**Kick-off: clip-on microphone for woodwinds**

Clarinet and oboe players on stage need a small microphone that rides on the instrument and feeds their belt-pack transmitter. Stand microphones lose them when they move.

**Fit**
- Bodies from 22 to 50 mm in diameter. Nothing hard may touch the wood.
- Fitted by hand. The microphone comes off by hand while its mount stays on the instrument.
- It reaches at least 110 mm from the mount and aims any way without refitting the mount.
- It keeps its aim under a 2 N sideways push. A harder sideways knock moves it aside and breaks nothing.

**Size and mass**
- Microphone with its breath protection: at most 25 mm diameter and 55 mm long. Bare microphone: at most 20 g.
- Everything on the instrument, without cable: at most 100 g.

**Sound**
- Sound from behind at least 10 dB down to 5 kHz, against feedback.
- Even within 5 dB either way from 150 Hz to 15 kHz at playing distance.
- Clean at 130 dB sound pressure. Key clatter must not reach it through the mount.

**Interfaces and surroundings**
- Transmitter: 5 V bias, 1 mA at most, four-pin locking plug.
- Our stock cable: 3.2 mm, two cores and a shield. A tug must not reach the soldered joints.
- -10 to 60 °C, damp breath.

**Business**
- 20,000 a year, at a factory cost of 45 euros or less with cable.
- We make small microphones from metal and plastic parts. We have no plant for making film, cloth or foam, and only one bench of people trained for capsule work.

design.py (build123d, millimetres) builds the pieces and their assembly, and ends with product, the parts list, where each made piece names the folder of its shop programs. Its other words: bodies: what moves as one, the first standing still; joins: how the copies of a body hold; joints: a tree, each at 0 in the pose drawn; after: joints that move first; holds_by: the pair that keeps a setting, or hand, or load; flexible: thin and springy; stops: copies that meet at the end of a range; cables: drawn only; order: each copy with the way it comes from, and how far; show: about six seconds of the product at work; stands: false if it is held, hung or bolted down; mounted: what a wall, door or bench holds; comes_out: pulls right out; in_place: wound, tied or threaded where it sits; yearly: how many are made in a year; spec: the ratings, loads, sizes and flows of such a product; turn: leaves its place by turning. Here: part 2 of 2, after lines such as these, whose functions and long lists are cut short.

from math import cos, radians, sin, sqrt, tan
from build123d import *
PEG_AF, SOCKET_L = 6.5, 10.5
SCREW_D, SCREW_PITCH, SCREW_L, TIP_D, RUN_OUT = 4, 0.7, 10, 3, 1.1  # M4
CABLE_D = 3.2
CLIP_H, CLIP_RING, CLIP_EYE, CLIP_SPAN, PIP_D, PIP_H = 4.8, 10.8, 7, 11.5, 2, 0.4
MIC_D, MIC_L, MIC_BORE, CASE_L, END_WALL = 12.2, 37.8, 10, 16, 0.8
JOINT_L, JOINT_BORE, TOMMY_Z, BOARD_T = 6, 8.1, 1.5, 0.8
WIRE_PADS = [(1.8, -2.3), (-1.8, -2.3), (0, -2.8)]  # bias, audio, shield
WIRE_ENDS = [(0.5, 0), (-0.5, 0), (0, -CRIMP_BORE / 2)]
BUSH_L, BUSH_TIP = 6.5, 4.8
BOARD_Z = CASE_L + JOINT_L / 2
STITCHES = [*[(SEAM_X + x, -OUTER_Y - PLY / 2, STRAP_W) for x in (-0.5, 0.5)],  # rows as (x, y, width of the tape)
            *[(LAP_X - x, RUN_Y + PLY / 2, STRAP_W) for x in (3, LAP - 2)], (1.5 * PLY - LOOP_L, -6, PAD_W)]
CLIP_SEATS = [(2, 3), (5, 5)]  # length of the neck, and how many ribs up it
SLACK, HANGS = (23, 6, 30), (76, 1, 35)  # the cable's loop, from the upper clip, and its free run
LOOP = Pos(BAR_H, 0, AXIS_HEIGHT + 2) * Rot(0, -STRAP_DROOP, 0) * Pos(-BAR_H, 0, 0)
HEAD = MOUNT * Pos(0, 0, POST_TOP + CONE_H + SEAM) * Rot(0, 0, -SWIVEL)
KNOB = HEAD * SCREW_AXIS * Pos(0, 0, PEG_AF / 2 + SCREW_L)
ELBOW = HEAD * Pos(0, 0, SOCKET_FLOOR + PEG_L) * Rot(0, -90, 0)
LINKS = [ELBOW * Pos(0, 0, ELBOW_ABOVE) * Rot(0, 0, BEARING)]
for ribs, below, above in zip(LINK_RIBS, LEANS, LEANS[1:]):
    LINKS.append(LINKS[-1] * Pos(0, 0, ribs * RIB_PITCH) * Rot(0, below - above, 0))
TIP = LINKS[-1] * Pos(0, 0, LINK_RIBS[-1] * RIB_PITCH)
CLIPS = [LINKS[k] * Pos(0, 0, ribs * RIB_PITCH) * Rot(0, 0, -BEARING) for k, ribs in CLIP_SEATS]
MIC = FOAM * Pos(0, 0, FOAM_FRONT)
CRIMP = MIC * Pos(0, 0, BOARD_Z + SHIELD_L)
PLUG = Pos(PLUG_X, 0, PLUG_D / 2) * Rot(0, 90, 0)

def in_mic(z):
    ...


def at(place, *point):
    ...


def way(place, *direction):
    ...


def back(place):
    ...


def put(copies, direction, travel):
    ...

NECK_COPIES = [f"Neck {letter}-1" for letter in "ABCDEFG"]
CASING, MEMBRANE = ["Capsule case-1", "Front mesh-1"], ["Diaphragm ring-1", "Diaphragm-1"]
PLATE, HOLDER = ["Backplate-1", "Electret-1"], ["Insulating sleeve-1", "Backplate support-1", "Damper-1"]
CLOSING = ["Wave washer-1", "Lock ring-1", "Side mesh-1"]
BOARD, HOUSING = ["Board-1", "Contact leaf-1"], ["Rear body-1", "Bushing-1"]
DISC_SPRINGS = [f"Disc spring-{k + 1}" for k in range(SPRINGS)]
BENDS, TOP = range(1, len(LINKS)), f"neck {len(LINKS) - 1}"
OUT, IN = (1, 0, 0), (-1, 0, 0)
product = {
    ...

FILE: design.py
    "joints": [  # the strap's closing and the capsule's unscrewing have no joint
        {"name": "swivel", "type": "hinge", "on": "mount", "moves": "head", "at": at(HEAD), "axis": OUT,
         "holds_by": ["Friction washer-1", "Socket head-1"]},
        {"name": "thumbscrew", "type": "screw", "on": "head", "moves": "thumbscrew", "at": at(KNOB), "axis": way(KNOB),
         "pitch": SCREW_PITCH, "range": [0, 12 * 360], "comes_out": True},
        {"name": "peg", "type": "slide", "on": "head", "moves": "neck 0", "at": at(ELBOW), "axis": OUT, "range": [0, SOCKET_L + 2],
         "comes_out": True, "after": {"thumbscrew": 360}, "holds_by": ["Thumbscrew-1", "Base elbow-1"]},
        # the neck has no balls: it bends evenly, hardly twists, and the friction of its windings holds it
        *[{"name": f"bend {k}", "type": "ball", "on": f"neck {k - 1}", "moves": f"neck {k}", "at": at(LINKS[k]), "axis": way(LINKS[k]),
           "range": {"tilt": [-20, 20], "lean": [-20, 20], "turn": [-2, 2]}, "holds_by": NECK_COPIES[k - 1:k + 1]} for k in BENDS],
    ],
    "stops": [{"joint": "thumbscrew", "at": 0, "between": ["Thumbscrew-1", "Base elbow-1"]},
              {"joint": "peg", "at": 0, "between": ["Base elbow-1", "Socket head-1"]}],
    "cables": [
        {"d": CABLE_D, "finish": "black rubber", "through": [  # 1.4 m of PVC cable that hangs free below the clips
            [TOP, at(CRIMP), way(MIC)], [TOP, at(in_mic(MIC_L + BUSH_L)), way(MIC)],
            [TOP, at(CLIPS[1], *SLACK), way(CLIPS[1], 0, 0, -1)],
            *[[f"neck {k}", at(place, CLIP_SPAN, 0, 0), back(place)] for (k, _), place in zip(CLIP_SEATS[::-1], CLIPS[::-1])],
            ["mount", HANGS, (0.3, 0, -1)], ["mount", at(PLUG), OUT]]},
        *[{"d": 0.5, "finish": f"{colour} plastic", "through": [[TOP, at(in_mic(BOARD_Z + BOARD_T), *pad, 0), way(MIC)],
                                                                [TOP, at(CRIMP, *end, 0), way(MIC)]]}
          for pad, end, colour in zip(WIRE_PADS, WIRE_ENDS, ("red", "yellow", "grey"))],  # both cores, and the drain wire from the crimp
        *[{"d": 0.3, "finish": "grey thread", "through": [["mount", at(LOOP, x, y, side * (width / 2 - 0.3)), way(LOOP)] for side in (-1, 1)]}
          for x, y, width in STITCHES],  # rows of stitches through pad and eye, drawn as threads
    ],
    "order": [
        put("Saddle-1", OUT, 30), put("Swivel base-1", OUT, 15),
        {"group": "head", "steps": [put("Socket head-1", OUT, 30), put("Pivot bolt-1", OUT, 45), put("Insert-1", IN, 35),
                                    put("Thumbscrew-1", way(KNOB), 15), put("Friction washer-1", IN, 35)]},
        put("@head", OUT, 30), *[put(copy, IN, 30) for copy in ("Plain washer-1", *DISC_SPRINGS, "Locknut-1")],
        put("Foot-1, Foot-2, Foot-3, Foot-4", IN, 12),
        {"put": ["Strap-1"], "in_place": "threaded"}, put("Pad-1", (1, 1, 0), 10),  # sewn on beforehand
        {"group": "membrane", "steps": [put(copy, way(MIC), 5) for copy in MEMBRANE]},
        {"group": "plate", "steps": [put(copy, back(MIC), 5) for copy in PLATE]},
        {"group": "electrode", "steps": [put(copy, back(MIC), 20) for copy in (*HOLDER, "@plate")]},
        {"group": "capsule", "steps": [put(copy, way(MIC), 20) for copy in (*CASING, "@membrane", "Spacer-1", "@electrode", *CLOSING)]},
        # with housing and cup slid back along the cable, the leads are soldered to the board; the cup follows and is crimped in the open
        {"group": "cable end", "steps": [*[put(copy, back(MIC), 10) for copy in BOARD], put("Shield cup-1", way(MIC), 20)]},
        {"group": "housing", "steps": [put(copy, back(MIC), 35) for copy in HOUSING]},
        {"group": "microphone", "steps": [put("@cable end", back(MIC), 35), put("@housing", way(MIC), 35),
                                          put("Joint ring-1", back(MIC), 15), put("@capsule", back(MIC), 15)]},
        {"group": "gooseneck", "steps": [
            put(", ".join(NECK_COPIES), way(ELBOW), 20), put("Base elbow-1", back(ELBOW), 15), put("Ferrule-1", way(TIP), 15),
            put("Cradle-1", way(TIP), 12), *[put(f"Cable clip-{n}", way(place, 0, -1, 0), 12) for n, place in enumerate(CLIPS, 1)],
            put("Windscreen-1", way(MIC), 45), put("@microphone", way(MIC), 45)]},
        put("@gooseneck", OUT, 25), put("Plug-1", OUT, 20),
    ],
    "show": [
        {"move": {"thumbscrew": 540}, "seconds": 0.6}, {"move": {"peg": 12}, "seconds": 0.6},
        {"move": {"peg": 0}, "seconds": 0.6}, {"move": {"thumbscrew": 0}, "seconds": 0.6},
        {"move": {"swivel": 35}, "seconds": 1}, {"move": {"swivel": 0, **{f"bend {k}.lean": 8 for k in BENDS}}, "seconds": 1.5},
        {"move": {f"bend {k}.lean": 0 for k in BENDS}, "seconds": 1.1},
    ],
    "stands": False,
    "mounted": ["Strap-1", "Saddle-1"],  # the saddle meets the instrument only through its feet
    "spec": {"volts": 5, "celsius": [-10, 60], "use": "held", "drop_mm": 1000,  # it rides on an instrument that is held
             "loads": [*[{"on": "Cradle-1", "newtons": 3, "way": push} for push in (IN, (0, 1, 0))], {"joint": "thumbscrew", "newton_metres": 0.3}]},
}
